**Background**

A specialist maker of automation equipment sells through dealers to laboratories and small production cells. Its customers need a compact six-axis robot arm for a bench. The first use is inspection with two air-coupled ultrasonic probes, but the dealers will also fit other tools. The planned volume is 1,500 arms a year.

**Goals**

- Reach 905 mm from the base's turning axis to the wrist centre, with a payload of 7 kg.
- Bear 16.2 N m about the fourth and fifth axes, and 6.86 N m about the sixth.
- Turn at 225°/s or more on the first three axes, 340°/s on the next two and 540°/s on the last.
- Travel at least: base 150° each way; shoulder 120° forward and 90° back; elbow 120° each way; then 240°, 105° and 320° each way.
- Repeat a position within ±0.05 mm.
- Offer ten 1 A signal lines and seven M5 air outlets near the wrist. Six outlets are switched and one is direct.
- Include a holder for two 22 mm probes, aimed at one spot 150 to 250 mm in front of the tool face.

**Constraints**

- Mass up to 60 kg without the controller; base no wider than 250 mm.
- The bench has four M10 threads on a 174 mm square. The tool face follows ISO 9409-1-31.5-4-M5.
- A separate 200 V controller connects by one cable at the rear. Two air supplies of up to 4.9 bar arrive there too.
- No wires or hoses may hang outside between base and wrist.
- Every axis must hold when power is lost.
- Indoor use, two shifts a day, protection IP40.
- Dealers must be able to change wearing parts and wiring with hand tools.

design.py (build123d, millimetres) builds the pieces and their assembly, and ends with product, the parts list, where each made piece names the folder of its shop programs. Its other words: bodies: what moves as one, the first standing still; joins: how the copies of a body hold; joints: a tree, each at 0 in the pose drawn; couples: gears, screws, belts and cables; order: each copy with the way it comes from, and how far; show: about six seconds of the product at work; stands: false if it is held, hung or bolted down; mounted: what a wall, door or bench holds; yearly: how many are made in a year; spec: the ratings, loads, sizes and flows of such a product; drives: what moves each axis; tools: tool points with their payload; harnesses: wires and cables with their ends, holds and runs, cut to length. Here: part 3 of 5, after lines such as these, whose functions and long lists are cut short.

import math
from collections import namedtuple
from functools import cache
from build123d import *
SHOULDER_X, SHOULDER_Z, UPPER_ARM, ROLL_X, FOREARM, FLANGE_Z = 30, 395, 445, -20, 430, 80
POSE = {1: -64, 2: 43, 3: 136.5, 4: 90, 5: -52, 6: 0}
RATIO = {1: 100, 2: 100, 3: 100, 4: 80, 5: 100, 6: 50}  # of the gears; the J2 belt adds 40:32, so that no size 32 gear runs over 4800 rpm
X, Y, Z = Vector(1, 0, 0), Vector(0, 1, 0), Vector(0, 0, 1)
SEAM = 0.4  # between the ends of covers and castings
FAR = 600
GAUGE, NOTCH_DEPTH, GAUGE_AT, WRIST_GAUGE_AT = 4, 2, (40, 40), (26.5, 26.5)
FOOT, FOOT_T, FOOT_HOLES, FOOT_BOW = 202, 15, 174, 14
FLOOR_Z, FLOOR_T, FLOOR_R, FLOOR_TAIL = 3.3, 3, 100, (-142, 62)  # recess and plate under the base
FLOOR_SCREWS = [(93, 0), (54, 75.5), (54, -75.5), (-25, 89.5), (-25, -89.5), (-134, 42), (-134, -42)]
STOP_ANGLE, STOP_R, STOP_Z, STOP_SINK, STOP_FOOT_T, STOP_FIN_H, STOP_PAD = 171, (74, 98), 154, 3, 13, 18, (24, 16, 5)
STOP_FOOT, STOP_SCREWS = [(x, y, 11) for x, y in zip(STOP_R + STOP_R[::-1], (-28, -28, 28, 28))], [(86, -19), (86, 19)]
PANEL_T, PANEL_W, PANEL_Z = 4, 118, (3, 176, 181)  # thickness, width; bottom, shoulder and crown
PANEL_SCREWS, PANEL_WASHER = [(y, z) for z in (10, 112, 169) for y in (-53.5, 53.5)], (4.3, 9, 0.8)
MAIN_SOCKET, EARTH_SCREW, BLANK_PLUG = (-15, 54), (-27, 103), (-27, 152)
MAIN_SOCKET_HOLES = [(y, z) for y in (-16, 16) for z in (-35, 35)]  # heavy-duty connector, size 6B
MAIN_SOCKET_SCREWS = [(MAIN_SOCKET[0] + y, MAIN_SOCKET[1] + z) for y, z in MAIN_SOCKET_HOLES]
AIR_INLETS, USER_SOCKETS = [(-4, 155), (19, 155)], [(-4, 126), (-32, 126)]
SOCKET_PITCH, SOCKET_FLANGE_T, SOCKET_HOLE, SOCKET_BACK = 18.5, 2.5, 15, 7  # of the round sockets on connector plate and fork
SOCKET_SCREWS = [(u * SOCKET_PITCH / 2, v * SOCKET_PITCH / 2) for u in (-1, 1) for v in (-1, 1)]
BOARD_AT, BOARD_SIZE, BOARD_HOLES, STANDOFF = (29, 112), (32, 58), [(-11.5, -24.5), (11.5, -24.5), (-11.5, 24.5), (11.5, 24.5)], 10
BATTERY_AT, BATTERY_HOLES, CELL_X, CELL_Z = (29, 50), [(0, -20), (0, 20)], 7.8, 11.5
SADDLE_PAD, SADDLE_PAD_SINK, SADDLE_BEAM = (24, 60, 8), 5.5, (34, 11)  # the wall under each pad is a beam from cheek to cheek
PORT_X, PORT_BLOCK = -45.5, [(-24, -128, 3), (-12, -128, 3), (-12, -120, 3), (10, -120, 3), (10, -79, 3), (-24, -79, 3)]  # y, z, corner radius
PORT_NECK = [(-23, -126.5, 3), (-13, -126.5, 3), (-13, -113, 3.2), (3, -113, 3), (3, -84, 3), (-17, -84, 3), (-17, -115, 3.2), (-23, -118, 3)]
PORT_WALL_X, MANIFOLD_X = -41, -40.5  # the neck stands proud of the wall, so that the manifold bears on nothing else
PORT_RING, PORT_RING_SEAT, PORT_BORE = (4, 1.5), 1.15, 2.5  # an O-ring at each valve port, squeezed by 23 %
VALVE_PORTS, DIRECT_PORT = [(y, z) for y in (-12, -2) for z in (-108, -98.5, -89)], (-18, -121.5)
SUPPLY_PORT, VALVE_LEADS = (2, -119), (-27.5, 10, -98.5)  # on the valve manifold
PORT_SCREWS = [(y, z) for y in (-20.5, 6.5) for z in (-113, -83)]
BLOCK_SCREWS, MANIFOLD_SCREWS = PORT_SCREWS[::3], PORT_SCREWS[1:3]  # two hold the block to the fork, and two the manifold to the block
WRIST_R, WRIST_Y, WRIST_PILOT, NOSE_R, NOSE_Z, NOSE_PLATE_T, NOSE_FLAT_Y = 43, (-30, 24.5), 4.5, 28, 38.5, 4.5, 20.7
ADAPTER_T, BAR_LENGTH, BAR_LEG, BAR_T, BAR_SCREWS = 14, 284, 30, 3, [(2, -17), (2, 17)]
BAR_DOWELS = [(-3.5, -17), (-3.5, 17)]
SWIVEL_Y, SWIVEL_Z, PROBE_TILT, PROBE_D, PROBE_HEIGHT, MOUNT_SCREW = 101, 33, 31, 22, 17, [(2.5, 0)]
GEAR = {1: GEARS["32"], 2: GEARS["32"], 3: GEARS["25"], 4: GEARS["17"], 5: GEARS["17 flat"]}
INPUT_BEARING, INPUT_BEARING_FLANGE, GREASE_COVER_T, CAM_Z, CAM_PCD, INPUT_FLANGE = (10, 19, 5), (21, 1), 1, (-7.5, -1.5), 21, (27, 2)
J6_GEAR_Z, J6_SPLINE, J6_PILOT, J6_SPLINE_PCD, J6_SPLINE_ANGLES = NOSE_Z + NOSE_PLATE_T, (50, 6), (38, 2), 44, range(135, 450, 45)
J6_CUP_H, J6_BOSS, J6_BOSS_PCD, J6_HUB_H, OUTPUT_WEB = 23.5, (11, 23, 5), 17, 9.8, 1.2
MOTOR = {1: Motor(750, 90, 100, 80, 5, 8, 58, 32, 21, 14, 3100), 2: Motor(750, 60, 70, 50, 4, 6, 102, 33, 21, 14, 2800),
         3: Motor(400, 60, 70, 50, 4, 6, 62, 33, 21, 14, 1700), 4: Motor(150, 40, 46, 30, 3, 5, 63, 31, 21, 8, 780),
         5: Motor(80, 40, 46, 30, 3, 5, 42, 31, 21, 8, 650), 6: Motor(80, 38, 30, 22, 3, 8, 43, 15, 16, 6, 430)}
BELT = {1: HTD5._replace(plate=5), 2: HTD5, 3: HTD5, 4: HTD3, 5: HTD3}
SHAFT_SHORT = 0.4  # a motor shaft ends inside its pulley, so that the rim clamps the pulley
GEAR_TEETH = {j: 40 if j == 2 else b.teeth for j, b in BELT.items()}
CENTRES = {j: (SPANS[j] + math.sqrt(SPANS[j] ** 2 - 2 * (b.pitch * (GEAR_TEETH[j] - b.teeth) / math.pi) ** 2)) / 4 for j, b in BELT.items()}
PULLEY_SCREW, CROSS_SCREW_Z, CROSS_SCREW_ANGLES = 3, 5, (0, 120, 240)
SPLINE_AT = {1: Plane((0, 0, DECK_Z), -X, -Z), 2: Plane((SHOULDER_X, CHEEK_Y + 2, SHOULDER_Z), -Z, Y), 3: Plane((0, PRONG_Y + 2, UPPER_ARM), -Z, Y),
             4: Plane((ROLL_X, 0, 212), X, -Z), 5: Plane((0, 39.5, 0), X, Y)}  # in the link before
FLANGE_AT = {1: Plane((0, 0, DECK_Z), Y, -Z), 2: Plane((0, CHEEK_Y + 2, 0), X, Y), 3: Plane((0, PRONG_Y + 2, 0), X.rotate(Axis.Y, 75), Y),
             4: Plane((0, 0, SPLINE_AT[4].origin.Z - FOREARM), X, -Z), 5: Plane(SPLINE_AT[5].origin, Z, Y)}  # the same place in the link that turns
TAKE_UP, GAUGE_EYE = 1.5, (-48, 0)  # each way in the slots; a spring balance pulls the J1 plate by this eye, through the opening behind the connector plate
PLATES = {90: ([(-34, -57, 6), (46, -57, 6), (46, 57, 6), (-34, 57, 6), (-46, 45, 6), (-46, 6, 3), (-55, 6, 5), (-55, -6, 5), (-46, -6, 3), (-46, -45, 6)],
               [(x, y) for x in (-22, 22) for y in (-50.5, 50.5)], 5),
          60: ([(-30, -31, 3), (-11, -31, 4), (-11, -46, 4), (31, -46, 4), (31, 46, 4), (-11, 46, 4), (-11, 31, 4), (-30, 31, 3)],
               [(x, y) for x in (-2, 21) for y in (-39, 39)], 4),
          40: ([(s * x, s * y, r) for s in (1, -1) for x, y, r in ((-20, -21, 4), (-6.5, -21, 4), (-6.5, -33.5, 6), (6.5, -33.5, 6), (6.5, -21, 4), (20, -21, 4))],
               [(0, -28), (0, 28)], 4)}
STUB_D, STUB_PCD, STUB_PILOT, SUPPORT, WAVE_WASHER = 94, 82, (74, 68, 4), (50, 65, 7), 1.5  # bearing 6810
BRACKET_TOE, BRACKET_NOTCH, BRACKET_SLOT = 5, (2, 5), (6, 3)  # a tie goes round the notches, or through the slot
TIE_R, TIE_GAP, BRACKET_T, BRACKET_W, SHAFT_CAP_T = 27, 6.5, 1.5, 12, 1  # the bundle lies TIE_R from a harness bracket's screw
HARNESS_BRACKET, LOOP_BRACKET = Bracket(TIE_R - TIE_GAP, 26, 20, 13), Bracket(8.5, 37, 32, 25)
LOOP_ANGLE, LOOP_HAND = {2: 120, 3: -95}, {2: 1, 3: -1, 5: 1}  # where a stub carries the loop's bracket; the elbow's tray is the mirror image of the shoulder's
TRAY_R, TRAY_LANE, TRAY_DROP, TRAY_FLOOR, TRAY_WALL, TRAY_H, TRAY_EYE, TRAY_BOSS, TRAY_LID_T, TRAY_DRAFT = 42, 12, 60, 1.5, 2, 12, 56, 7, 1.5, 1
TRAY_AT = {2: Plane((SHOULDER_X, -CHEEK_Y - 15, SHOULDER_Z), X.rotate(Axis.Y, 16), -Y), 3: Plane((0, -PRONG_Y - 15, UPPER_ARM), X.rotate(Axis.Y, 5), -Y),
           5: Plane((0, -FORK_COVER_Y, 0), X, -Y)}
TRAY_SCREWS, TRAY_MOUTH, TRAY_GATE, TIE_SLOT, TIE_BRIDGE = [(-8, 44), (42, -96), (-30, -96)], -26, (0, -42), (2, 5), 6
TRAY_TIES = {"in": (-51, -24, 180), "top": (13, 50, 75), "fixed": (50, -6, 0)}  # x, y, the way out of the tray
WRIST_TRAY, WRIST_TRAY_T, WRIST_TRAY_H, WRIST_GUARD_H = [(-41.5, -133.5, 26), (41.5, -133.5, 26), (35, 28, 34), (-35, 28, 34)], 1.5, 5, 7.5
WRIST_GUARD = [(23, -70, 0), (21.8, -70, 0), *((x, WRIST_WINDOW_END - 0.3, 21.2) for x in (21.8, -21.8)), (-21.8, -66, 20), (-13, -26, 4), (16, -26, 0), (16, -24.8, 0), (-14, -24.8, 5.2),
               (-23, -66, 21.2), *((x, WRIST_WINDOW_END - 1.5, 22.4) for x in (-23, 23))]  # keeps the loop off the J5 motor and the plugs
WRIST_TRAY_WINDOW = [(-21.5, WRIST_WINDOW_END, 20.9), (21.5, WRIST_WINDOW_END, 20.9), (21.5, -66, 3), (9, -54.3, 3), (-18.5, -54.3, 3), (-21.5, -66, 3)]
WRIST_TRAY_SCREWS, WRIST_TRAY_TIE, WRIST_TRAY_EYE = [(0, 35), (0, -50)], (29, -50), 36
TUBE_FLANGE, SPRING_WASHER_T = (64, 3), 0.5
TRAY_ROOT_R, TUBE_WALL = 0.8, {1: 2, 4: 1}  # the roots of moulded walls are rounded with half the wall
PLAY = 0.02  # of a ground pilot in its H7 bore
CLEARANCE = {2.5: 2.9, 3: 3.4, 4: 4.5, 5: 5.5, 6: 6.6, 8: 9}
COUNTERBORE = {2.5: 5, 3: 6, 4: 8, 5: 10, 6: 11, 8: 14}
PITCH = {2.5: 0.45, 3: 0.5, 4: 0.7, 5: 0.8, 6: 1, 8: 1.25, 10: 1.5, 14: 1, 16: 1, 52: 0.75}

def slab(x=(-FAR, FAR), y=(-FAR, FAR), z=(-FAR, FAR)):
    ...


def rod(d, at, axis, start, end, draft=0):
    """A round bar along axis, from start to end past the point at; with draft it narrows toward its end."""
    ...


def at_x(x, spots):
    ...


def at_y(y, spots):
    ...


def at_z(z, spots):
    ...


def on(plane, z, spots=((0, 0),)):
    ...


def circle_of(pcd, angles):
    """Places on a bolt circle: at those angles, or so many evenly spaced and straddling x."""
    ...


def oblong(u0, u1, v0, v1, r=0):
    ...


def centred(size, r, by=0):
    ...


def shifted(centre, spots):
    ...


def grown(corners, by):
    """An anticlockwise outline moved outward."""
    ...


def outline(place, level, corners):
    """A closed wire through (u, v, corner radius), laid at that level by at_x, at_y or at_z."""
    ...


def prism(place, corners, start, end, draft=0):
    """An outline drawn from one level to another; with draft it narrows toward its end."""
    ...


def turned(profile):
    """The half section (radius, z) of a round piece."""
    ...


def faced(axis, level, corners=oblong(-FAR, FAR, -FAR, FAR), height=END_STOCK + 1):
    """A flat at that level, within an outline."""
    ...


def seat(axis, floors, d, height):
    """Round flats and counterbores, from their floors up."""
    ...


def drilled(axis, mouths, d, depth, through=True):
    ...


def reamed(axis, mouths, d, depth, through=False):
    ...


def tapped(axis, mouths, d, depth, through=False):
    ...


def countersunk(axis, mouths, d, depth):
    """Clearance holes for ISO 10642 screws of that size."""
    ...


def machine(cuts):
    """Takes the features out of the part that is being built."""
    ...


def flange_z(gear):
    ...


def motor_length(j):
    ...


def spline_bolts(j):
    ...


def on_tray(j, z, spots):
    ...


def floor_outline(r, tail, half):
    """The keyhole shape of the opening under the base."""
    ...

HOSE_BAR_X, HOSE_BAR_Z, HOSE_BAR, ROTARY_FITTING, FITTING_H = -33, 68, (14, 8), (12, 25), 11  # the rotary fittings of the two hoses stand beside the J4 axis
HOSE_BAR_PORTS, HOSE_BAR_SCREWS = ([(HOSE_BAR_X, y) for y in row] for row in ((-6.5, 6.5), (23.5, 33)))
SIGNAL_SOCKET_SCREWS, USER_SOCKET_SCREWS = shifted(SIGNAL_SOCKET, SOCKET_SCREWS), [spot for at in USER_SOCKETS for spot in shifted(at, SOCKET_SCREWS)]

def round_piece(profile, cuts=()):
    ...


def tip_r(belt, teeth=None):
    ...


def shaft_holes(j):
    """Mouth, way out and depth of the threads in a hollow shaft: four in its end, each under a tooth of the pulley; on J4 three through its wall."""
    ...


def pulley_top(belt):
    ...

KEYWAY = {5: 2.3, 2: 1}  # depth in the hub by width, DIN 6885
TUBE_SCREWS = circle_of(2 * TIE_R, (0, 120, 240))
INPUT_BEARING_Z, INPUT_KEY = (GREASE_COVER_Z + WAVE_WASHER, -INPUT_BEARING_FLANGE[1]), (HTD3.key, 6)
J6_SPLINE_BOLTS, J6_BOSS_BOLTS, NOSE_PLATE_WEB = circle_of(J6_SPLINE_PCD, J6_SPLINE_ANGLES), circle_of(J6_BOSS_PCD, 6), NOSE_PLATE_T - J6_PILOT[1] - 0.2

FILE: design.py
HOSE_BAR_OUTLINE = oblong(HOSE_BAR_X - HOSE_BAR[0] / 2, HOSE_BAR_X + HOSE_BAR[0] / 2, -14, 39, 5)
HOSE_BAR_CUTS = [tapped(Z, at_z(HOSE_BAR[1], HOSE_BAR_PORTS), 5, HOSE_BAR[1] + 0.2, True), drilled(Z, at_z(HOSE_BAR[1], HOSE_BAR_SCREWS), CLEARANCE[5], HOSE_BAR[1] + 0.2)]


def make_hose_bar():
    with BuildPart() as part:
        extrude(Face(outline(at_z, 0, HOSE_BAR_OUTLINE)), HOSE_BAR[1], dir=Z)
        machine(HOSE_BAR_CUTS)
    return part.part


PORT_FACE_X, PORT_LAND_X = PORT_X - 4.5, PORT_X - 3.5
PORT_BLOCK_CUTS = [tapped(-X, at_x(PORT_FACE_X, VALVE_PORTS), 5, 5), tapped(-X, at_x(PORT_FACE_X, [DIRECT_PORT]), 5, MANIFOLD_X - PORT_FACE_X + 0.2, True),
                   drilled(X, at_x(MANIFOLD_X - PORT_RING_SEAT, VALVE_PORTS), PORT_BORE, 2), seat(X, at_x(MANIFOLD_X - PORT_RING_SEAT, VALVE_PORTS), PORT_RING[0] + 2 * PORT_RING[1], 2),
                   *(faced(-X, PORT_LAND_X, land, 2) for land in (oblong(-40, -17.3, -116.8, -60, 3.2), oblong(3.3, 25, -140, -60))),
                   drilled(-X, at_x(PORT_LAND_X, PORT_SCREWS), CLEARANCE[3], PORT_X - PORT_LAND_X + 0.2)]


def make_port_block():
    with BuildPart() as part:
        extrude(Face(outline(at_x, PORT_X, PORT_BLOCK)), PORT_X - PORT_FACE_X, dir=-X)
        extrude(Face(outline(at_x, PORT_X, PORT_NECK)), MANIFOLD_X - PORT_X, dir=X)  # reaches through the wall to the valves
        machine(PORT_BLOCK_CUTS)
    return part.part


# A flank of the fin, z outward: at the stop angle the other block's lies parallel to it, a pad's thickness away.
STOP_FLANKS = [Plane(Rot(0, 0, way * (180 - STOP_ANGLE) / 2) * Plane((sum(STOP_R) / 2, -way * STOP_PAD[2] / 2, STOP_FOOT_T + STOP_FIN_H / 2), X, Y * way).location) for way in (-1, 1)]
STOP_FIN = [(x, flank.origin.Y + (x - flank.origin.X) * flank.x_dir.Y / flank.x_dir.X, 0) for flank, span in zip(STOP_FLANKS, (STOP_R, STOP_R[::-1])) for x in span]
STOP_SEAT = 4.5
STOP_BLOCK_CUTS = [seat(Z, at_z(STOP_SEAT, STOP_SCREWS), COUNTERBORE[8], STOP_FOOT_T - STOP_SEAT), drilled(Z, at_z(STOP_SEAT, STOP_SCREWS), CLEARANCE[8], STOP_SEAT + 0.2)]


def make_stop_block():
    with BuildPart() as part:
        extrude(Face(outline(at_z, 0, STOP_FOOT)), STOP_FOOT_T, dir=Z)
        extrude(Face(outline(at_z, STOP_FOOT_T, STOP_FIN)), STOP_FIN_H, dir=Z)
        machine(STOP_BLOCK_CUTS)
    return part.part


# ================================================================ sheet pieces and profiles
def flat_piece(edge, thickness, holes=(), slots=(), windows=()):
    """A blank with holes (places, diameter), slots along x (places, width, length) and windows."""
    with BuildPart() as part:
        with BuildSketch():
            add(Face(edge))
            for spots, d in holes:
                with Locations(*spots):
                    Circle(d / 2, mode=Mode.SUBTRACT)
            for spots, width, length in slots:
                with Locations(*spots):
                    SlotOverall(length, width, mode=Mode.SUBTRACT)
            for window in windows:
                add(Face(outline(at_z, 0, window)), mode=Mode.SUBTRACT)
        extrude(amount=thickness, dir=Z)
    return part.part


def make_stop_pad():
    return flat_piece(outline(at_z, 0, centred(STOP_PAD, 2)), STOP_PAD[2])


def make_saddle_pad():
    return flat_piece(outline(at_z, 0, centred(SADDLE_PAD, 6)), SADDLE_PAD[2])


def motor_plate_cuts(j):
    motor, t = MOTOR[j], BELT[j].plate
    return [tapped(Z, at_z(t, circle_of(motor.pcd, 4)), motor.screw, t + 0.2, True)]


def motor_plate_blank(j):
    corners, slots, screw = PLATES[MOTOR[j].square]
    holes = [([(0, 0)], MOTOR[j].pilot + 0.3)] + [([GAUGE_EYE], 5)] * (j == 1)
    return flat_piece(outline(at_z, 0, corners), BELT[j].plate, holes, [(slots, CLEARANCE[screw], CLEARANCE[screw] + 2 * TAKE_UP)])


def finished(blank, cuts):
    with BuildPart() as part:
        add(blank)
        machine(cuts)
    return part.part


def make_motor_plate(j):
    return finished(motor_plate_blank(j), motor_plate_cuts(j))


def make_pulley_rim(j):
    return flat_piece(Wire.make_circle(BELT[j].rim_d / 2), BELT[j].rim_t, [([(0, 0)], CLEARANCE[BELT[j].screw])])


BOTTOM_PLATE_CUTS = [countersunk(-Z, at_z(0, FLOOR_SCREWS), 4, FLOOR_T + 0.2)]


def bottom_plate_blank():
    return flat_piece(floor_outline(FLOOR_R, *FLOOR_TAIL), FLOOR_T)


def make_bottom_plate():
    return finished(bottom_plate_blank(), BOTTOM_PLATE_CUTS)


def make_shaft_cap():  # shuts the J3 gear's spinning shaft off from the wiring
    return flat_piece(Wire.make_circle(TUBE_FLANGE[0] / 2), SHAFT_CAP_T, [(TUBE_SCREWS, CLEARANCE[4])])


CONNECTOR_PLATE_CUTS = [tapped(Z, at_z(PANEL_T, spots), size, PANEL_T + 0.2, True) for spots, size in (
    (MAIN_SOCKET_SCREWS, 4), ([EARTH_SCREW], 5), (AIR_INLETS, 14), ([BLANK_PLUG], 16), (USER_SOCKET_SCREWS, 2.5), (shifted(BOARD_AT, BOARD_HOLES) + shifted(BATTERY_AT, BATTERY_HOLES), 3))]


def connector_plate_blank():
    """Its outer face is z = 0."""
    w, (low, shoulder, crown), (y, z) = PANEL_W / 2, PANEL_Z, MAIN_SOCKET
    edge = outline(at_z, 0, [(-w, low, 4), (w, low, 4), (w, shoulder - 1, 5), (0, crown + 4, 300), (-w, shoulder - 1, 5)])
    return flat_piece(edge, PANEL_T, [(PANEL_SCREWS, CLEARANCE[4]), (USER_SOCKETS, SOCKET_HOLE)], windows=[oblong(y - 17.5, y + 17.5, z - 26, z + 26, 3)])


def make_connector_plate():
    return finished(connector_plate_blank(), CONNECTOR_PLATE_CUTS)


def make_bracket(bracket):
    back, t = -bracket.reach, BRACKET_T
    with BuildPart() as part:
        side = [(BRACKET_TOE, 0, 0), (BRACKET_TOE, t, 0), (back + t, t, t), (back + t, bracket.height, 0), (back, bracket.height, 0), (back, 0, 2 * t)]
        extrude(Face(outline(at_y, -BRACKET_W / 2, side)), BRACKET_W, dir=Y)
        Hole(CLEARANCE[4] / 2)
        with Locations(*[(back, y, bracket.tie) for y in (-BRACKET_W / 2, BRACKET_W / 2)]):
            Box(4 * t, 2 * BRACKET_NOTCH[0], BRACKET_NOTCH[1], mode=Mode.SUBTRACT)
        with BuildSketch(Plane.YZ.offset(back)), Locations((0, bracket.slot)):
            SlotOverall(*BRACKET_SLOT)
        extrude(amount=t, mode=Mode.SUBTRACT)
    return part.part


def swivel(way):
    """Where a probe's mount lies on the bar: x along the probe, toward the work."""
    aim = Z.rotate(Axis.X, way * PROBE_TILT)
    return Plane((-BAR_LEG / 2, way * SWIVEL_Y, SWIVEL_Z), aim, -X)


PROBE_BAR_CUTS = [drilled(-Z, at_z(ADAPTER_T, BAR_SCREWS), CLEARANCE[4], BAR_T + 0.2), drilled(-X, [on(swivel(way), 0, MOUNT_SCREW)[0] for way in (-1, 1)], CLEARANCE[4], BAR_T + 0.2),
                  reamed(-Z, at_z(ADAPTER_T, BAR_DOWELS), 3, BAR_T + 0.2, True)]


def make_probe_bar():
    x, z = -BAR_LEG / 2, ADAPTER_T
    with BuildPart() as part:
        angle = [(x, z, 0), (x + BAR_LEG, z, 0), (x + BAR_LEG, z + BAR_T, 0), (x + BAR_T, z + BAR_T, 0), (x + BAR_T, z + BAR_LEG, 0), (x, z + BAR_LEG, 0)]
        extrude(Face(outline(at_y, -BAR_LENGTH / 2, angle)), BAR_LENGTH, dir=Y)
        machine(PROBE_BAR_CUTS)
    return part.part


BOARD_T = 1.6


def make_junction_board():
    w, h = BOARD_SIZE
    return flat_piece(outline(at_z, 0, oblong(-w / 2, w / 2, -h / 2, h / 2)), BOARD_T, [(BOARD_HOLES, 3.2)])


# ================================================================ moulded trays
def tray_spiral(by):
    """Corners of a line that lies so far outside the tray's inner face: over the top, round the bulb and up the lane."""
    r, bulb = TRAY_R + by, TRAY_R + TRAY_LANE / 2 + by
    return [(r, r, r), (-r, r, r), (-r, -TRAY_DROP - bulb, bulb), (r + TRAY_LANE, -TRAY_DROP - bulb, bulb)]


def tray_blank(thickness):
    """Floor and lid have one outline."""
    outside, lane = TRAY_R + TRAY_WALL, TRAY_R + TRAY_WALL + TRAY_LANE
    with BuildPart() as part:
        with BuildSketch():
            add(Face(outline(at_z, 0, [*tray_spiral(TRAY_WALL + 0.5), (lane + 0.5, TRAY_MOUTH + 6, 3), (outside + 0.5, -8, 3)])))
            with Locations(*TRAY_SCREWS):
                Circle(TRAY_BOSS / 2 + 0.5)
        extrude(amount=thickness, dir=Z)
    return part.part


def rooted(wall, floor):
    """A wall on a wide floor of that thickness, with its root rounded."""
    with BuildPart() as part:
        add([slab(z=(0, floor)), wall])
        ground = part.faces().filter_by_position(Axis.Z, floor - 0.01, floor + 0.01)
        fillet(ground.edges().filter_by(lambda edge: edge.length < FAR), TRAY_ROOT_R)
    return part.part


def make_loop_tray(j):
    top, lane = TRAY_FLOOR + TRAY_H, TRAY_R + TRAY_LANE
    wall = [(TRAY_R + TRAY_WALL, -1, 0), *tray_spiral(TRAY_WALL), (lane + TRAY_WALL, TRAY_MOUTH, 0.9), (lane, TRAY_MOUTH, 0.9), *tray_spiral(0)[::-1], (TRAY_R, -1, 0)]
    ears = [Pos(x, y) * Rot(0, 0, way) for x, y, way in TRAY_TIES.values()]
    with BuildPart() as part:
        add(tray_blank(top + 1))
        add([ear * prism(at_z, oblong(-14, TIE_BRIDGE / 2, -7, 7, 2), 0, top + 1) for ear in ears])
        add(rooted(prism(at_z, wall, TRAY_FLOOR, top, TRAY_DRAFT), TRAY_FLOOR), mode=Mode.INTERSECT)
        add([rod(TRAY_BOSS, p, Z, TRAY_FLOOR, top, TRAY_DRAFT) for p in at_z(0, TRAY_SCREWS)])
        add([rod(CLEARANCE[3], p, Z, 0, top, -TRAY_DRAFT / 2) for p in at_z(0, TRAY_SCREWS)], mode=Mode.SUBTRACT)
        add([ear * Pos(-(TIE_BRIDGE + TIE_SLOT[0]) / 2, 0) * prism(at_z, centred(TIE_SLOT, 0.5), 0, TRAY_FLOOR) for ear in ears], mode=Mode.SUBTRACT)
        Hole(TRAY_EYE / 2)
    return part.part if LOOP_HAND[j] > 0 else part.part.mirror(Plane.YZ)


def make_tray_lid():
    with BuildPart() as part:
        add(tray_blank(TRAY_LID_T))
        with Locations(*TRAY_SCREWS):
            Hole(CLEARANCE[3] / 2)
    return part.part


def make_wrist_tray():
    t, top, (x, y) = WRIST_TRAY_T, WRIST_TRAY_T + WRIST_TRAY_H, WRIST_TRAY_SCREWS[0]
    with BuildPart() as part:
        add(prism(at_z, grown(WRIST_TRAY, t + 0.2), 0, top, TRAY_DRAFT))
        add(prism(at_z, WRIST_TRAY, t, top + 1, -TRAY_DRAFT), mode=Mode.SUBTRACT)
        add(prism(at_z, grown(WRIST_GUARD, 0.1), t, t + WRIST_GUARD_H, TRAY_DRAFT))
        fillet(part.edges().filter_by_position(Axis.Z, t - 0.01, t + 0.01), TRAY_ROOT_R)
        add(prism(at_z, oblong(x - 4.5, x + 4.5, y - 12, y + 4, 4), 0, t))
        add(prism(at_z, WRIST_TRAY_WINDOW, 0, t + TRAY_ROOT_R), mode=Mode.SUBTRACT)
        with BuildSketch(), Locations(WRIST_TRAY_TIE), GridLocations(TIE_BRIDGE, 0, 2, 1):
            RectangleRounded(*TIE_SLOT, 0.5)
        extrude(amount=t, mode=Mode.SUBTRACT)
        Hole(WRIST_TRAY_EYE / 2)
        with Locations(*WRIST_TRAY_SCREWS):
            Hole(CLEARANCE[3] / 2)
    return part.part


# ================================================================ bought units
RUN, CUP_WALL = 0.04, 0.6  # between the parts of a unit that turn in each other; of a flexspline


def cup_r(gear):
    return round(gear.size * 1.27, 1)


def plain_holes(z0, z1, spots, d):
    add([rod(d, p, Z, z0, z1) for p in at_z(0, spots)], mode=Mode.SUBTRACT)


def make_circular_spline(j):  # with the inner ring of the crossed roller bearing
    g = GEAR[j]
    r, bore, cup, low, race = (g.spline_d - PLAY) / 2, g.shaft / 2 + RUN, cup_r(g), flange_z(g) + 3.5, -g.spline_h - g.flange_h / 2 + 1.5
    cover = [(bore, 0), (bore, -2), (cup + RUN, -2)] if g.shaft else [(cup + RUN, 0)]
    with BuildPart() as part:
        revolve(turned([*cover, (cup + RUN, -g.size / 2), (cup + 1, -g.size / 2), (cup + 1, low), (r, low), (r, race - 2), (r + 2, race),
                        (r, race + 2), (r, -0.4), (r - 0.4, 0)]), Axis.Z)
        plain_holes(0, -2.6 * g.screw, circle_of(g.spline_pcd, g.spline_n), g.screw)
    return part.part


def make_flexspline(j):  # with the outer ring of the crossed roller bearing, and on a unit with a shaft the sealed cover
    g = GEAR[j]
    r, bore, cup, z, race = g.spline_d / 2 + RUN, g.shaft / 2 + RUN, cup_r(g), flange_z(g), -g.spline_h - g.flange_h / 2 + 1.5
    rim, pilot, mouth = (g.d - PLAY) / 2, (g.pilot_d - PLAY) / 2, -2.5 if g.shaft else CAM_Z[1]
    cover = [(cup - CUP_WALL, z + 3), (bore, z + 3), (bore, z - g.pilot_h), (pilot - 0.5, z - g.pilot_h), (pilot, z - g.pilot_h + 0.5), (pilot, z)] if g.shaft else [(cup - CUP_WALL, z)]
    with BuildPart() as part:
        revolve(turned([*cover, (rim, z), (rim, -g.spline_h), (r, -g.spline_h), (r, race + 2), (r + 2, race), (r, race - 2), (r, z + 3), (cup, z + 3), (cup, mouth),
                        (cup - CUP_WALL, mouth)]), Axis.Z)
        plain_holes(0, z, circle_of(g.flange_pcd, g.flange_n), CLEARANCE[g.screw])
        if g.shaft:
            plain_holes(z - g.pilot_h, z - g.pilot_h + 6.5, TUBE_SCREWS, 4)
    return part.part


def shaft_end(j):
    """Shoulder, end, key and end screw of a keyed shaft."""
    belt = BELT.get(j)
    return (belt.seat, pulley_top(belt) - SHAFT_SHORT, belt.key, belt.screw) if belt else (5, 13.5, 2, 2.5)


def make_wave_generator(j):  # on its hollow shaft
    g = GEAR[j]
    r, cam, low = g.shaft / 2 - 0.01, cup_r(g) - CUP_WALL - RUN, flange_z(g) - g.pilot_h + 0.8
    with BuildPart() as part:
        revolve(turned([(g.bore / 2, low), (r, low), (r, -g.size / 2), (cam, -g.size / 2), (cam, -2.2), (r, -2.2), (r, g.stickout - 0.5), (r - 0.5, g.stickout), (g.bore / 2, g.stickout)]), Axis.Z)
        add([rod(PULLEY_SCREW, p, way, 1, -depth) for p, way, depth in shaft_holes(j)], mode=Mode.SUBTRACT)
    return part.part


def make_j5_wave_generator():  # a bare cam with its thin bearing
    with BuildPart() as part:
        add(rod(2 * (cup_r(GEAR[5]) - CUP_WALL - RUN), (0, 0, 0), Z, *CAM_Z))
        plain_holes(*CAM_Z, [(0, 0)], GEAR[5].bore)
        plain_holes(*CAM_Z, circle_of(CAM_PCD, 4), 3)
    return part.part


def make_key():
    with BuildPart() as part:
        with BuildSketch():
            SlotOverall(*INPUT_KEY[::-1])
        extrude(amount=INPUT_KEY[0])
    return part.part


J6_CUP_R, SHAFT_WASHER = 17.8, (2.7, 8, 1.5)


def make_j6_circular_spline():
    (d, h), (pilot, deep), bore = J6_SPLINE, J6_PILOT, J6_CUP_R + RUN
    with BuildPart() as part:
        revolve(turned([(bore + 0.4, -deep), ((pilot - PLAY) / 2, -deep), ((pilot - PLAY) / 2, 0), ((d - PLAY) / 2, 0), ((d - PLAY) / 2, h), (bore, h), (bore, 0), (bore + 0.4, 0)]), Axis.Z)
        plain_holes(0, h, circle_of(J6_SPLINE_PCD, range(0, 360, 45)), CLEARANCE[3])
    return part.part


def make_j6_flexspline():  # with its tapped clamp ring; the screw of the wave generator goes in through its bore
    (bore, boss, thick), inside, floor = J6_BOSS, J6_CUP_R - CUP_WALL, J6_CUP_H - 2.4
    with BuildPart() as part:
        revolve(turned([(bore / 2, J6_CUP_H - thick), (boss / 2, J6_CUP_H - thick), (boss / 2, floor), (inside, floor), (inside, 0), (J6_CUP_R, 0), (J6_CUP_R, floor + CUP_WALL),
                        (boss / 2, floor + CUP_WALL), (boss / 2, J6_CUP_H), (bore / 2, J6_CUP_H)]), Axis.Z)
        plain_holes(0, J6_CUP_H, J6_BOSS_BOLTS, 4)
    return part.part


def make_j6_wave_generator():
    r, cam = MOTOR[6].shaft / 2, J6_CUP_R - CUP_WALL - RUN
    with BuildPart() as part:
        revolve(turned([(r, 0.5), (cam, 0.5), (cam, 6.5), (7, 6.5), (7, J6_HUB_H), (r, J6_HUB_H)]), Axis.Z)
        add(slab((0, r + KEYWAY[2]), (-1, 1)), mode=Mode.SUBTRACT)
    return part.part


def motor_section(j):
    """The motor's body leaves the corners free for the flange screws; the J6 motor is round."""
    motor = MOTOR[j]
    if j == 6:
        return Face(Wire.make_circle(motor.square / 2))
    half = motor.square / 2
    flat = round((motor.pcd / 2 - COUNTERBORE[motor.screw] / 2) * math.sqrt(2) - half, 1)
    return Face(outline(at_z, 0, [(half, -flat, 2), (half, flat, 2), (flat, half, 2), (-flat, half, 2), (-half, flat, 2), (-half, -flat, 2), (-flat, -half, 2), (flat, -half, 2)]))


def motor_sockets(j):
    """Name, the socket's mouth (z out, x along the row), its plug and its room. The bus goes in and out of an encoder on contacts of its own; the J6 motor is plugged from the side, through the wrist stub."""
    back, half = -motor_length(j), MOTOR[j].square / 2
    power, signal = (("Mini-Fit 2x3", (14.4, 10.2, 9.2)), ("JST PA 6", (14.6, 5.9, 4.7))) if j < 4 else (("Micro-Fit 2x4", (13.5, 7.5, 6.2)), ("DF11 2x6", (14.6, 5.6, 4.7)))
    if j == 1:
        mouths = Plane((0, -half, back + 14.5), X, -Y), Plane((-half, 0, back + 15), Y, -X)
    elif j == 5:
        mouths = [Plane(way * half + Z * (back + 16), Z.cross(way), way) for way in at_z(0, circle_of(2, (135, 225)))]
    elif j == 6:
        power, signal = ("Nano-Fit 2x3", (9.1, 7.1, 6.2)), ("JST GH 6", (9.4, 4.8, 3.2))
        mouths = [Plane((0, -half, z - NOSE_Z), X, -Y) for z in (0.5, 8.5)]
    else:
        mouths = [Plane((x, 0, back), Y, -Z) for x in ((-8, 10) if j == 4 else (-8, 10, 21))]
    return [(name, mouth, *plug) for name, mouth, plug in zip(("motor", "encoder", "onward"), mouths, (power, signal, signal))]


def socket_rooms(j):
    for _, mouth, _, (w, h, deep) in motor_sockets(j):
        add(mouth.location * slab((-w / 2, w / 2), (-h / 2, h / 2), (-deep, 3)), mode=Mode.SUBTRACT)


def make_stator(j):  # with flange, housing and bearings
    m = MOTOR[j]
    with BuildPart() as part:
        extrude(motor_section(j), m.stator, dir=-Z)
        if j < 6:
            extrude(Face(outline(at_z, 0, oblong(-m.square / 2, m.square / 2, -m.square / 2, m.square / 2, m.square / 10))), m.flange, dir=-Z)
        add(rod(m.pilot - 0.03, (0, 0, 0), Z, 0, 2.5))
        plain_holes(0, -m.flange, circle_of(m.pcd, 4), m.screw if j == 6 else CLEARANCE[m.screw])
        plain_holes(3, -m.stator, [(0, 0)], m.shaft + 2 + 2 * RUN)
        plain_holes(-10, 6 - m.stator, [(0, 0)], m.square / 2 + 1)
        if j == 6:
            socket_rooms(j)
    return part.part


def make_rotor(j):  # with its keyed shaft
    m, (shoulder, end, key, screw) = MOTOR[j], shaft_end(j)
    r, journal, core, back = (m.shaft - PLAY) / 2, m.shaft / 2 + 1, m.square / 4, -m.stator - m.brake - 4
    with BuildPart() as part:
        revolve(turned([(0, back), (journal, back), (journal, 6.1 - m.stator), (core, 6.1 - m.stator), (core, -10.1), (journal, -10.1), (journal, shoulder),
                        (r, shoulder), (r, end - 0.4), (r - 0.4, end), (0, end)]), Axis.Z)
        add(slab((0, r + KEYWAY[key] - 0.2), (0.01 - key / 2, key / 2 - 0.01), (shoulder + 1, end - 1)))
        plain_holes(end, end - 3 * screw, [(0, 0)], screw)
    return part.part


def make_brake(j):
    m = MOTOR[j]
    with BuildPart() as part:
        extrude(Pos(0, 0, -m.stator) * motor_section(j), m.brake, dir=-Z)
        plain_holes(0, -FAR, [(0, 0)], m.shaft + 2.4)
    return part.part


def make_encoder(j):  # its cap carries the motor's sockets
    m = MOTOR[j]
    with BuildPart() as part:
        extrude(Pos(0, 0, -m.stator - m.brake) * motor_section(j), m.encoder, dir=-Z)
        plain_holes(0, -m.stator - m.brake - 4.5, [(0, 0)], m.shaft + 2.4)
        if j < 6:
            socket_rooms(j)
    return part.part


def belt_loop(j, off):
    """The face inside a line that lies so far off the tips of both pulleys."""
    big, small = tip_r(BELT[j], GEAR_TEETH[j]) + off, tip_r(BELT[j]) + off
    slant, far = math.degrees(math.acos((big - small) / CENTRES[j])), X * CENTRES[j]
    up, down = at_z(0, circle_of(2, (slant, -slant)))
    return Face(Wire([Edge.make_three_point_arc(up * big, -X * big, down * big), Edge.make_line(down * big, far + down * small),
                      Edge.make_three_point_arc(far + down * small, far + X * small, far + up * small), Edge.make_line(far + up * small, up * big)]))


def make_belt(j):  # drawn without its teeth
    belt = BELT[j]
    with BuildPart() as part:
        extrude(belt_loop(j, belt.back), belt.width / 2, both=True)
        extrude(belt_loop(j, 0.02), belt.width, both=True, mode=Mode.SUBTRACT)
    return part.part


def make_ring(bore, outside, height):
    return round_piece([(bore / 2, 0), (outside / 2, 0), (outside / 2, height), (bore / 2, height)])


def make_wave_washer(bore):  # drawn as the room that its waves fill
    return make_ring(bore - min(5.5, bore / 5), bore - 0.4, WAVE_WASHER)


def race_of(bore, outside, width, by=0):
    """The line on which the rings of a bearing part."""
    r, vee = bore / 2 + (outside - bore) / 6 + by, min(1.5, (outside - bore) / 8)
    return [(r, 0), (r, width / 2 - vee), (r + vee, width / 2), (r, width / 2 + vee), (r, width)]


def make_inner_ring(bore, outside, width):
    return round_piece([(bore / 2, 0), *race_of(bore, outside, width), (bore / 2, width)])


def make_outer_ring(bore, outside, width, flange=None):  # with balls or rollers, and seals
    r = outside / 2
    foot = [(r, flange[1]), (flange[0] / 2, flange[1]), (flange[0] / 2, 0)] if flange else [(r, 0.3), (r - 0.3, 0)]
    return round_piece([*race_of(bore, outside, width, RUN), (r - 0.3, width), (r, width - 0.3), *foot])


LIP_SQUEEZE, SEAL_GRIP = 0.5, 0.15  # seals are drawn free: the lip reaches into the face that it wipes, the back into its seat


def make_face_seal(d, gap):
    """Its cased back is pressed into a bore. The thin lip hinges at the inner edge, and presses with some 5 N in all."""
    r, lip = d / 2, gap + LIP_SQUEEZE
    return round_piece([(r - 5, 0), (r - 0.3, 0), (r + SEAL_GRIP, 0.4), (r + SEAL_GRIP, 2), (r - 0.6, 2), (r - 0.8, 1), (r - 3.2, 1), (r - 0.3, lip - 0.5), (r - 0.7, lip), (r - 5, 1.2)])


def make_shaft_seal(bore, outside, width):
    lip, back, wall = (bore - LIP_SQUEEZE) / 2, outside / 2 + SEAL_GRIP, (outside - bore) / 8
    return round_piece([(lip, 0.5), (lip + wall, 0.5), (lip + wall + 0.5, width - wall), (back - wall, width - wall), (back - wall, 0), (back, 0), (back, width), (lip + 0.8, width), (lip, 1.5)])


def make_o_ring(bore, cord):
    with BuildPart() as part, Locations((0, 0, cord / 2)):
        Torus((bore + cord) / 2, cord / 2)
    return part.part


def make_bumper(height):  # its barb opens behind the wall
    return round_piece([(0, -8), (2.3, -8), (3.5, -5.4), (3.15, -5.4), (3.15, 0), (8, 0), (8, height - 1), (7, height), (0, height)])

def make_hole_plug(d):
    r, barb = d / 2, d / 2 + 0.16
    return round_piece([(0, -1.2), (r - 1, -1.2), (r - 1, -4), (r - 0.3, -4), (barb, -2.6), (r, -2.6), (barb, -1.4), (r, -1.4), (r, 0), (0, 0)])


def make_gauge_plug():  # it is pulled out by its head, which stays clear of the fork's cover
    r, barb = GAUGE / 2, GAUGE / 2 + SEAL_GRIP
    return round_piece([(0, -4), (r - 0.4, -4), (barb, -2.6), (r, -2.6), (barb, -1.4), (r, -1.4), (r, 0), (r + 0.5, 0), (r + 0.5, 1.5), (0, 1.5)])


def hexagon(across, z):
    return Face(outline(at_z, z, [(x, y, 0) for x, y in circle_of(across / math.cos(math.pi / 6), range(0, 360, 60))]))


HEADS = {"ISO4762": {2.5: (4.5, 2.5, 2), 3: (5.5, 3, 2.5), 4: (7, 4, 3), 5: (8.5, 5, 4), 6: (10, 6, 5), 8: (13, 8, 6)},
         "ISO7380": {3: (5.7, 1.65, 2), 4: (7.6, 2.2, 2.5), 5: (9.5, 2.75, 3)}, "ISO10642": {3: (6.72, 0, 2), 4: (8.96, 0, 2.5)},
         "ISO4017": {10: (16, 6.4, 0)}}  # across, high, key


@cache
def make_screw(standard, d, length):
    (across, high, key), r, tip = HEADS[standard][d], d / 2, 0.6 * PITCH[d]
    head = {"ISO4762": [(r, 0), (across / 2, 0), (across / 2, 0.9 * high), (0.45 * across, high)],
            "ISO7380": [(r, 0), (across / 2, 0), (across / 2, 0.15 * high), (0.42 * across, 0.6 * high), (0.25 * across, high)],
            "ISO10642": [(r, r - across / 2), (across / 2, 0)]}.get(standard, [(r, high)])
    with BuildPart() as part:
        revolve(turned([(0, -length), (r - tip, -length), (r, tip - length), *head, (0, high)]), Axis.Z)
        if key:
            extrude(hexagon(key, high), 0.45 * d, dir=-Z, mode=Mode.SUBTRACT)
        else:
            extrude(hexagon(across, 0), high, dir=Z)
    return part.part


def make_dowel(d, length):
    return round_piece([(0, 0), (0.4 * d, 0), (d / 2, 0.1 * d), (d / 2, length - 0.1 * d), (0.4 * d, length), (0, length)])


def make_diamond_pin(d, length, tight=0.015):  # its lower half is pressed in, and its upper half bears only along y
    with BuildPart() as part:
        add(make_dowel(d, length))
        add(rod(d + tight, (0, 0, 0), Z, 0.1 * d, length / 2))
        for way in (-1, 1):
            extrude(Face(outline(at_z, length / 2, [(way * 0.4 * d, 0, 0), (way * 0.1 * d, -0.6 * d, 0), (way * d, 0, 0), (way * 0.1 * d, 0.6 * d, 0)])), length, dir=Z, mode=Mode.SUBTRACT)
    return part.part


def make_nut(d, across, height):
    with BuildPart() as part:
        extrude(hexagon(across, 0), height, dir=Z)
        Hole(d / 2)
    return part.part


EARTH_WASHER_T, EARTH_NUT_H, RING_T = 0.6, 4.7, 0.8


def make_lock_nut():
    with BuildPart() as part:
        add(make_nut(5, 8, EARTH_NUT_H))
        add(Pos(0, 0, EARTH_NUT_H) * make_ring(5, 7.5, 1.5))
    return part.part


def make_toothed_washer():
    with BuildPart() as part:
        add(make_ring(5.3, 10, EARTH_WASHER_T))
        with PolarLocations(5, 10):
            Box(2.6, 0.8, 3 * EARTH_WASHER_T, mode=Mode.SUBTRACT)
    return part.part


def make_standoff():
    with BuildPart() as part:
        extrude(hexagon(5.5, 0), STANDOFF, dir=Z)
        add(rod(3, (0, 0, 0), Z, 0, -PANEL_T))
        plain_holes(STANDOFF, 3, [(0, 0)], 3)
    return part.part


SOCKET_H = 30  # the panel's parts stand on its outer face, z outward and y up


def make_main_socket():
    with BuildPart() as part:
        extrude(Face(outline(at_z, 0, oblong(-21.5, 21.5, -40, 40, 4))), 4, dir=Z)
        extrude(Face(outline(at_z, 4, oblong(-21.5, 21.5, -30.5, 30.5, 5))), SOCKET_H - 4, dir=Z)
        extrude(Face(outline(at_z, 4, oblong(-10, 10, -39, 39, 4))), SOCKET_H - 4, dir=Z)
        extrude(Face(outline(at_z, 0, oblong(-17.5, 17.5, -26, 26, 3))), SOCKET_H - 8, dir=Z, mode=Mode.SUBTRACT)
        extrude(Face(outline(at_z, SOCKET_H, oblong(-17, 17, -26, 26, 3))), 10, dir=Z)  # contact insert
        plain_holes(0, 4, MAIN_SOCKET_HOLES, CLEARANCE[4])
    return part.part


def make_socket_lever():
    with BuildPart() as part:
        extrude(Face(outline(at_z, SOCKET_H - 7, oblong(-9, 27, -44, 44, 5))), 19, dir=Z)
        add(slab((-20, 22), (-39, 39)), mode=Mode.SUBTRACT)
        for z in (SOCKET_H - 9, SOCKET_H + 14):
            add(prism(at_x, oblong(-30, 30, z - 6, z + 6, 5), 15, 40), mode=Mode.SUBTRACT)
        add(prism(at_z, [(26, -30, 0), (36, -20, 2), (36, 20, 2), (26, 30, 0)], SOCKET_H + 4, SOCKET_H + 8))  # the grip, and its ribs
        add([prism(at_y, [(26, SOCKET_H - 3, 0), (28, SOCKET_H - 3, 0), (35, SOCKET_H + 4, 0), (26, SOCKET_H + 4, 0)], y - 1, y + 1) for y in range(-18, 19, 12)])
        add(rod(4.1, (0, 0, SOCKET_H + 8), Y, -44, 44), mode=Mode.SUBTRACT)
    return part.part


PLUG_LENGTH = 100


def make_main_plug():
    with BuildPart() as part:
        extrude(Face(outline(at_z, 0, oblong(-21.5, 21.5, -38, 38, 5))), 20, dir=Z)
        extrude(Face(outline(at_z, 20, oblong(-23, 23, -45, 45, 4))), 16, dir=Z)
        loft([Face(outline(at_z, 36, oblong(-21.5, 21.5, -43, 43, 5))), Face(outline(at_z, 60, oblong(-21.5, 21.5, -23, 23, 5)))])
        extrude(Face(outline(at_z, 60, oblong(-21.5, 21.5, -23, 23, 5))), 18, dir=Z)
        extrude(Face(outline(at_z, 24, oblong(-24, 24, -46, 46)), [outline(at_z, 24, oblong(-22.5, 22.5, -44.5, 44.5, 3.5))]), SEAM, dir=Z, mode=Mode.SUBTRACT)  # between frame and hood
        for way in (-1, 1):  # the bars of the cable clamp lie in recesses, each with two screws
            add(prism(at_x, oblong(-22, 22, 62, 76, 3), way * 19, way * 25), mode=Mode.SUBTRACT)
            add(prism(at_x, oblong(-15, 15, 65, 73, 2), way * 19, way * 24))
            add([rod(5.5, p, X * way, 0, 3) for p in at_x(way * 19, [(-18.5, 69), (18.5, 69)])])
            add([slab((way * 21, way * 23), (y - 0.4, y + 0.4), (65, 73)) for y in (-18.5, 18.5)], mode=Mode.SUBTRACT)
        add(rod(4, (0, 0, 8), Y, -39.7, 39.7))  # the lever catches these pegs
        extrude(Face(outline(at_z, 78, [(x, y, 3) for x, y in circle_of(53, 8)])), 16, dir=Z)
        revolve(turned([(0, 94), (24, 94), (24, PLUG_LENGTH - 3), (21, PLUG_LENGTH), (15, PLUG_LENGTH), (15, PLUG_LENGTH - 4), (11, PLUG_LENGTH - 4),
                        (10, PLUG_LENGTH), (0, PLUG_LENGTH)]), Axis.Z)  # the gland's seal lies sunk in its nut
        extrude(Face(outline(at_z, 0, oblong(-17.1, 17.1, -26.1, 26.1, 3))), 10.5, dir=Z, mode=Mode.SUBTRACT)
    return part.part


INLET_H, INLET_FLOOR, PIPE_THREAD = 14, 3, (13.157, 1.337)  # Rc 1/4, ISO 7-1


def make_air_inlet():
    with BuildPart() as part:
        extrude(hexagon(17, 0), INLET_H, dir=Z)
        add(rod(21, (0, 0, 0), Z, 0, 0.8))
        add(rod(14, (0, 0, 0), Z, 0, -10))
        plain_holes(INLET_H, INLET_FLOOR, [(0, 0)], PIPE_THREAD[0])
        plain_holes(INLET_FLOOR, -10, [(0, 0)], 2.5)
    return part.part


def make_round_socket(top):  # with its screwed-on dust cap, which has a tab
    with BuildPart() as part:
        extrude(Face(outline(at_z, 0, centred((25, 25), 3.3))), SOCKET_FLANGE_T, dir=Z)
        revolve(turned([(0, -SOCKET_BACK), (7.2, -SOCKET_BACK), (7.2, SOCKET_FLANGE_T), (9, SOCKET_FLANGE_T), (9, 6), (10.5, 6), (10.5, top - 1), (9.5, top), (0, top)]), Axis.Z)
        extrude(Face(outline(at_z, top - 3.5, oblong(-2.5, 2.5, -14, 0, 2))), 2, dir=Z)
        plain_holes(0, SOCKET_FLANGE_T, SOCKET_SCREWS, CLEARANCE[2.5])
    return part.part


def make_blank_plug():
    with BuildPart() as part:
        revolve(turned([(0, -6), (8, -6), (8, 0), (10.5, 0), (10.5, 2), (9.5, 3), (0, 3)]), Axis.Z)
        extrude(hexagon(6, 3), 3, dir=-Z, mode=Mode.SUBTRACT)
    return part.part


def make_port_plug():
    with BuildPart() as part:
        revolve(turned([(0, -3.5), (2.5, -3.5), (2.5, 0), (4, 0), (4, 2.5), (3.5, 3), (0, 3)]), Axis.Z)
        extrude(hexagon(2.5, 3), 2.5, dir=-Z, mode=Mode.SUBTRACT)
    return part.part


def make_hose_fitting(d, height):  # of a rotary one, the collet that turns on its ball bearing is not drawn
    return round_piece([(1.25, -3.5), (2.5, -3.5), (2.5, 0), (d / 2, 0), (d / 2, height), (1.25, height)])


MANIFOLD_T = 8


def make_valve_manifold():
    with BuildPart() as part:
        extrude(Face(outline(at_x, MANIFOLD_X, oblong(-24, 10, -116, -80, 2))), MANIFOLD_T, dir=X)
        add(rod(7.5, (MANIFOLD_X, *SUPPLY_PORT), X, 0, MANIFOLD_T))
        add(rod(2.5, (MANIFOLD_X, *SUPPLY_PORT), X, 2, MANIFOLD_T), mode=Mode.SUBTRACT)
        for _, z in VALVE_PORTS[:3]:
            extrude(Face(outline(at_x, MANIFOLD_X + MANIFOLD_T, oblong(-24, 10, z - 4.5, z + 4.5, 1))), 11, dir=X)
        add(Pos(VALVE_LEADS) * slab((-4, 4), (-5, 0), (-8, 8)))
        add(Pos(VALVE_LEADS) * slab((-2, 2), (-3.2, 0), (-6.3, 6.3)), mode=Mode.SUBTRACT)  # JST ZH socket
        add([rod(3, p, X, 0, MANIFOLD_T + 1) for p in at_x(MANIFOLD_X, MANIFOLD_SCREWS)] + [rod(PORT_BORE, p, X, 0, 6) for p in at_x(MANIFOLD_X, VALVE_PORTS)], mode=Mode.SUBTRACT)
    return part.part


def make_battery_holder():
    with BuildPart() as part:
        extrude(Face(outline(at_z, 0, oblong(-16.5, 16.5, -28.5, 28.5, 2))), CELL_Z + 2.3, dir=Z)
        add([rod(14.35, (x, 0, CELL_Z), Y, -25.2, 25.2) for x in (-CELL_X, CELL_X)], mode=Mode.SUBTRACT)
        plain_holes(0, 2, BATTERY_HOLES, CLEARANCE[3])
        plain_holes(2, 14, BATTERY_HOLES, COUNTERBORE[3])
    return part.part


def make_cell():
    return round_piece([(0, 0), (6.75, 0), (7.15, 0.5), (7.15, 48.6), (6.75, 49.1), (2.55, 49.1), (2.55, 50.3), (0, 50.3)])


PROBE_FRONT, PROBE_BACK, BOOT_RIBS = 41, 76, range(-70, -35, 6)
MOUNT_FRAMES = {-1: ([(37, 0, 2), (30, 73, 4), (17, 73, 4), (12.5, 30, 20)], [(24, 66), (29, 8)]),
                1: ([(52, 0, 2), (44, 17, 2), (22, 39, 2), (12.5, 39, 2)], [(19, 32), (40, 8)])}  # outline beside the probe, and the adjusters
MOUNT_VEE = [(-40, 0, 1), (22, 0, 1), (22, 13, 1), (11.56, 13, 0), (0, 1.44, 2), (-11.56, 13, 0), (-18, 13, 1), (-18, 7, 1), (-40, 7, 1)]
CLAMP_X, CLAMP_Z = 25, (33, 41)


def make_probe_mount(way):  # its springs and pivot are left out
    frame, adjusters = MOUNT_FRAMES[way]
    with BuildPart() as part:
        for x, thick in ((-3, 11), (12.5, 7.5)):
            extrude(Face(outline(at_x, x, [(-24, 0, 1), *frame, (12.5, 5, 6), (-24, 5, 1)])), thick, dir=X)
        for at in at_x(0, adjusters):
            add([rod(6, at, X, -12, 13), rod(12, at, X, -20, -12)])
        extrude(Face(outline(at_x, CLAMP_X - 5, MOUNT_VEE)), 10, dir=X)
        add(rod(4.5, (CLAMP_X, -36, 0), Z, 0, 56))
        add(prism(at_z, oblong(CLAMP_X - 4.5, CLAMP_X + 4.5, -41, 5, 4), *CLAMP_Z))
        plain_holes(*CLAMP_Z, [(CLAMP_X, 0)], 4)
        plain_holes(0, 5, MOUNT_SCREW, 4)
    return part.part


def make_probe():
    r = PROBE_D / 2
    return round_piece([(0, -22), (5, -22), (5, -15), (r - 2, -15), (r, -13), (r, PROBE_FRONT - 0.5), (r - 0.5, PROBE_FRONT), (r - 1.5, PROBE_FRONT), (r - 1.5, PROBE_FRONT - 0.5), (0, PROBE_FRONT - 0.5)])


def make_probe_plug():
    def boot(z, rib=0):
        return 2.8 + (z + PROBE_BACK) / 20 + rib, z

    ribbed = [spot for z in BOOT_RIBS for spot in (boot(z - 1.5), boot(z - 0.5, 0.7), boot(z + 0.5, 0.7), boot(z + 1.5))]
    return round_piece([(0, -PROBE_BACK), boot(-PROBE_BACK), *ribbed, boot(-33), (3.5, -33), (3.5, -30), (7, -30), (7, -18), (5, -18), (5, -22), (0, -22)])


def make_thumb_screw():
    return round_piece([(0, 0), (1.6, 0), (2, 0.4), (2, 14), (6.5, 14), (6.5, 18.5), (6, 19), (0, 19)])


# ================================================================ where the pieces stand
FOOT_BOLT_LENGTH, FOOT_WASHER_T = 30, 2  # M10, into steel inserts in the bench
BENCH_Z = FOOT_BOLT_LENGTH - FOOT_WASHER_T - FOOT_T  # the bench's face; the tips of the bolts are the lowest point
LINK = {0: Pos(0, 0, BENCH_Z)}
LINK[1] = LINK[0] * Rot(0, 0, POSE[1])
LINK[2] = LINK[1] * Pos(SHOULDER_X, 0, SHOULDER_Z) * Rot(0, POSE[2], 0)
LINK[3] = LINK[2] * Pos(0, 0, UPPER_ARM) * Rot(0, POSE[3], 0)
LINK[4] = LINK[3] * Pos(ROLL_X, 0, FOREARM) * Rot(0, 0, POSE[4])
LINK[5] = LINK[4] * Rot(0, POSE[5], 0)
LINK[6] = LINK[5] * Pos(0, 0, FLANGE_Z) * Rot(0, 0, POSE[6])
BODY = ["base", "turret", "upper arm", "forearm", "fork", "wrist", "flange"]
AT, PIECES, BODIES, JOINS = {}, {}, {name: [] for name in BODY}, []
WHITE, BLACK, STEEL, ALUMINIUM, ANODISED = "#f1f1ee paint", "black paint", "steel", "aluminium", "#1e1e20 aluminium"


def point(frame, at=(0, 0, 0)):
    return [round(v, 3) for v in (frame * Pos(Vector(at))).position]


def heading(frame, way):
    return [round(v, 6) for v in (frame * Pos(Vector(way))).position - frame.position]


def standing(spots, axis, x_dir=None):
    return [Plane(origin=p, x_dir=x_dir, z_dir=axis).location for p in spots]


def all_of(*names):
    return [f"{name}-{k + 1}" for name in names for k in range(len(AT[name]))]


def place(name, link, places=(Location(),), spec=None, body=None):
    """Enters copies of a piece, placed in a link's own coordinates, and gives their names."""
    if spec:
        PIECES[name] = spec
    before = len(AT.setdefault(name, []))
    AT[name] += [LINK[link] * p for p in places]
    BODIES.setdefault(body or BODY[link], []).extend(all_of(name)[before:])
    return all_of(name)[before:]


def made(name, link, material, finish, places=(Location(),), body=None, **more):
    return place(name, link, places, {"folder": name.lower().replace(" ", "_"), "material": material, "finish": finish, **more}, body)


def bought(name, link, what, places=(Location(),), body=None, **more):
    return place(name, link, places, {"bought": what, **more}, body)


SCREW_NAMES = {"ISO4762": "Cap screw", "ISO7380": "Button screw", "ISO10642": "Countersunk screw", "ISO4017": "Hexagon bolt"}


def screws(d, length, link, spots, axis, frame=Location(), standard="ISO4762", body=None, travel=None):
    """Enters screws whose heads bear at the spots, and gives the step that drives them."""
    names = bought(f"{SCREW_NAMES[standard]} M{d}x{length}", link, f"{standard} M{d}x{length}", [frame * p for p in standing(spots, axis)], body, finish="zinc steel")
    return put(names, LINK[link] * frame, axis, travel or length + 150)


def put(names, frame=None, way=None, travel=150):
    names = [names] if isinstance(names, str) else names
    return {"put": names, "from": heading(frame, way), "travel": travel} if way else {"put": names}


def group(name, *steps):
    return {"group": name, "steps": list(steps)}


def pressed(names, into, how="press"):
    JOINS.extend([name, into, how] for name in names)
    return names


def threads(d, spots, axis, length, male=False):
    return [{"male": male, "d": d, "pitch": PITCH[d], "from": list(p), "to": list(p + axis * length)} for p in spots]


def casting(name, link, finish=WHITE):  # the foundry heat treats it to T6 before it is milled
    return made(name, link, "aluminium A356", finish)


def dowels(d, length, link, spots, axis, deep, into):
    names = bought(f"Dowel {d}x{length}", link, f"ISO2338 {d}x{length}", standing([p - axis * deep for p in spots], axis))
    return put(pressed(names, into), LINK[link], axis)


def diamond_pin(d, length, link, spots, axis, deep, into):
    """It stands on the first spot. Its narrow side looks at the second: the round dowel, pilot or bearing that centres the piece."""
    at, centre = spots
    names = bought(f"Diamond pin {d}x{length}", link, f"diamond locating pin {d} p6 x {length}, hardened", standing([at - axis * deep], axis, centre - at), material="bearing steel 100Cr6", finish=STEEL)
    return put(pressed(names, into), LINK[link], axis)


def pads(name, link, planes, onto, frame=Location()):  # 90 Shore A
    return [put(pressed(made(name, link, "rubber NBR", "#e4e2d8 plastic", [frame * plane.location]), onto, "glue"), LINK[link] * frame, plane.z_dir, 30) for plane in planes]


def stop_block(link, frame, padded=False):
    block = made("Stop block", link, "alloy steel 42CrMo4", "blackened steel", [frame])
    return [put(block, LINK[link] * frame, Z), screws(8, 16, link, at_z(STOP_SEAT, STOP_SCREWS), Z, frame), *pads("Stop pad", link, STOP_FLANKS * padded, block[0], frame)]


def face_seal(name, link, d, height, floor, axis, into):
    names = bought(name, link, f"axial seal {d - 10} x {d} x {height + LIP_SQUEEZE}, hinged NBR lip on a rubber-covered steel case", standing([floor], axis), material="rubber NBR", finish="black rubber")
    return put(pressed(names, into), LINK[link], axis)


def bumpers(link, y, spots, into):
    ways = [Z.rotate(Axis.Y, lean) for _, _, lean, _ in spots]
    return [put(pressed(bought(f"Bumper {height}", link, f"barbed push-in urethane bumper 16 x {height}", standing([p], way), material="TPU", finish="#e4e2d8 plastic"), into), LINK[link], way)
            for p, way, (*_, height) in zip(at_y(y, spots), ways, spots)]


def hole_plugs(d, link, spots, into, travel):
    names = bought(f"Hole plug {d}", link, f"barbed push-in hole plug {d} mm", standing(spots, Z), material="LDPE", finish="white plastic", flexible=True)
    return put(pressed(names, into), LINK[link], Z, travel)


def shaft_seal(name, link, size, at, into):
    return put(pressed(bought(name, link, "rotary shaft seal {} x {} x {}, NBR".format(*size), [at], material="rubber NBR", finish="black rubber"), into), LINK[link], Z)


def bearing(name, kind, size, link, frame, shaft, inner_body=None, outer_body=None):
    """Both rings of a bearing; the inner one is pressed on its shaft."""
    what, grams = "{}, {} x {} x {}".format(kind, *size), (size[1] ** 2 - size[0] ** 2) * size[2] / 220
    steel = dict(material="bearing steel 100Cr6", finish=STEEL)
    return (pressed(bought(f"{name} inner ring", link, what, [frame], inner_body, grams=round(0.4 * grams), **steel), shaft)
            + bought(f"{name} outer ring", link, what, [frame], outer_body, grams=round(0.6 * grams), **steel))


TIES, LUGS, STEP = {}, {}, {}


def mark(name):
    """Names the step that was entered last, for the wiring that is done right after it."""
    STEP[name] = ORDER[-1]["put"][0]


def bracket(tie, link, foot, length=8, hanging=False, washer=False, loop=False, standard="ISO4762"):
    """A bracket on the plane foot, whose x points away from its leg, and its screw. A hanging one dips into the bore beside its foot; a loop bracket carries the bundle over its screw."""
    frame = foot * Pos(0, 0, BRACKET_T) * Rot(180, 0, 0) if hanging else foot
    names = made("Loop bracket" if loop else "Harness bracket", link, "steel DC01", "zinc steel", [frame])
    TIES[tie] = (names[0], point(LINK[link] * frame, (BRACKET_T + TIE_GAP - LOOP_BRACKET.reach, 0, LOOP_BRACKET.tie) if loop else (-TIE_R, 0, HARNESS_BRACKET.tie)))
    under = [put(bought("Spring washer", link, "DIN137 M4", [foot * Pos(0, 0, BRACKET_T)]), LINK[link] * foot, Z)] if washer else []
    return [put(names, LINK[link] * foot, Z), *under, screws(4, length, link, [Z * (BRACKET_T + washer * SPRING_WASHER_T)], Z, foot, standard)]


def earth_lug(link, at, axis, out, travel=150):
    """A link's own earth screw, on a bare milled face. The ring terminal under its washer is drawn without thickness"""
    washer = put(bought("Spring washer", link, "DIN137 M4", standing([at], axis)), LINK[link], axis, travel)
    screw = screws(4, 8, link, [at + axis * SPRING_WASHER_T], axis, travel=travel)
    LUGS[link] = {"on": screw["put"][0], "after": screw["put"][0], "by": "ring M4", "at": point(LINK[link], at), "out": heading(LINK[link], out), "row": heading(LINK[link], axis)}
    return [washer, screw]


def fittings(name, link, what, spots, axis, travel=150):
    return put(bought(name, link, what, standing(spots, axis), material="brass C360", finish="nickel", threads=threads(5, [Vector()], -Z, 3.5, True)), LINK[link], axis, travel)


def loop_tray(j):
    return put(made(f"J{j} tray", j - 1, "acetal (POM)", "white plastic", [TRAY_AT[j].location]), LINK[j - 1], -Y)


def tray_lid(j):
    frame = TRAY_AT[j].location * Pos(0, 0, TRAY_FLOOR + TRAY_H)
    lid = frame if LOOP_HAND[j] > 0 else frame * Pos(0, 0, TRAY_LID_T) * Rot(0, 180, 0)
    return [put(made("Tray lid", j - 1, "acetal (POM)", "white plastic", [lid]), LINK[j - 1], -Y), screws(3, 20, j - 1, on_tray(j, TRAY_FLOOR + TRAY_H + TRAY_LID_T, TRAY_SCREWS), -Y, standard="ISO7380")]


def end_thread(j):
    _, end, _, screw = shaft_end(j)
    return threads(screw, [Z * end], -Z, 3 * screw)


def rim(j, frame, body):
    """The rim and end screw that clamp a keyed pulley against the shoulder of its shaft."""
    belt, top = BELT[j], pulley_top(BELT[j])
    return [put(made(f"Pulley rim {belt.pitch}M", j - 1, "steel DC01", "zinc steel", [frame * Pos(0, 0, top)], body), LINK[j - 1] * frame, Z),
            screws(belt.screw, 2 * belt.screw + 2, j - 1, [Z * (top + belt.rim_t)], Z, frame, "ISO7380", body)]


def gear_parts(j, kind, shaft_threads):
    g, fixed, turning = GEAR[j], SPLINE_AT[j].location, FLANGE_AT[j].location
    what, steel = f"strain wave reducer, {kind}, size {g.size}, {RATIO[j]}:1", dict(material="alloy steel 42CrMo4", finish=STEEL)
    return (bought(f"J{j} circular spline", j - 1, what, [fixed], grams=round(0.33 * g.grams), threads=threads(g.screw, at_z(0, spline_bolts(j)), -Z, 2.6 * g.screw), **steel)
            + bought(f"J{j} flexspline", j, what, [turning], grams=round(0.5 * g.grams), threads=threads(4, at_z(flange_z(g) - g.pilot_h, TUBE_SCREWS * bool(g.shaft)), Z, 6.5), **steel)
            + bought(f"J{j} wave generator", j - 1, what, [fixed], f"J{j} input", grams=round(0.17 * g.grams), threads=shaft_threads, **steel))
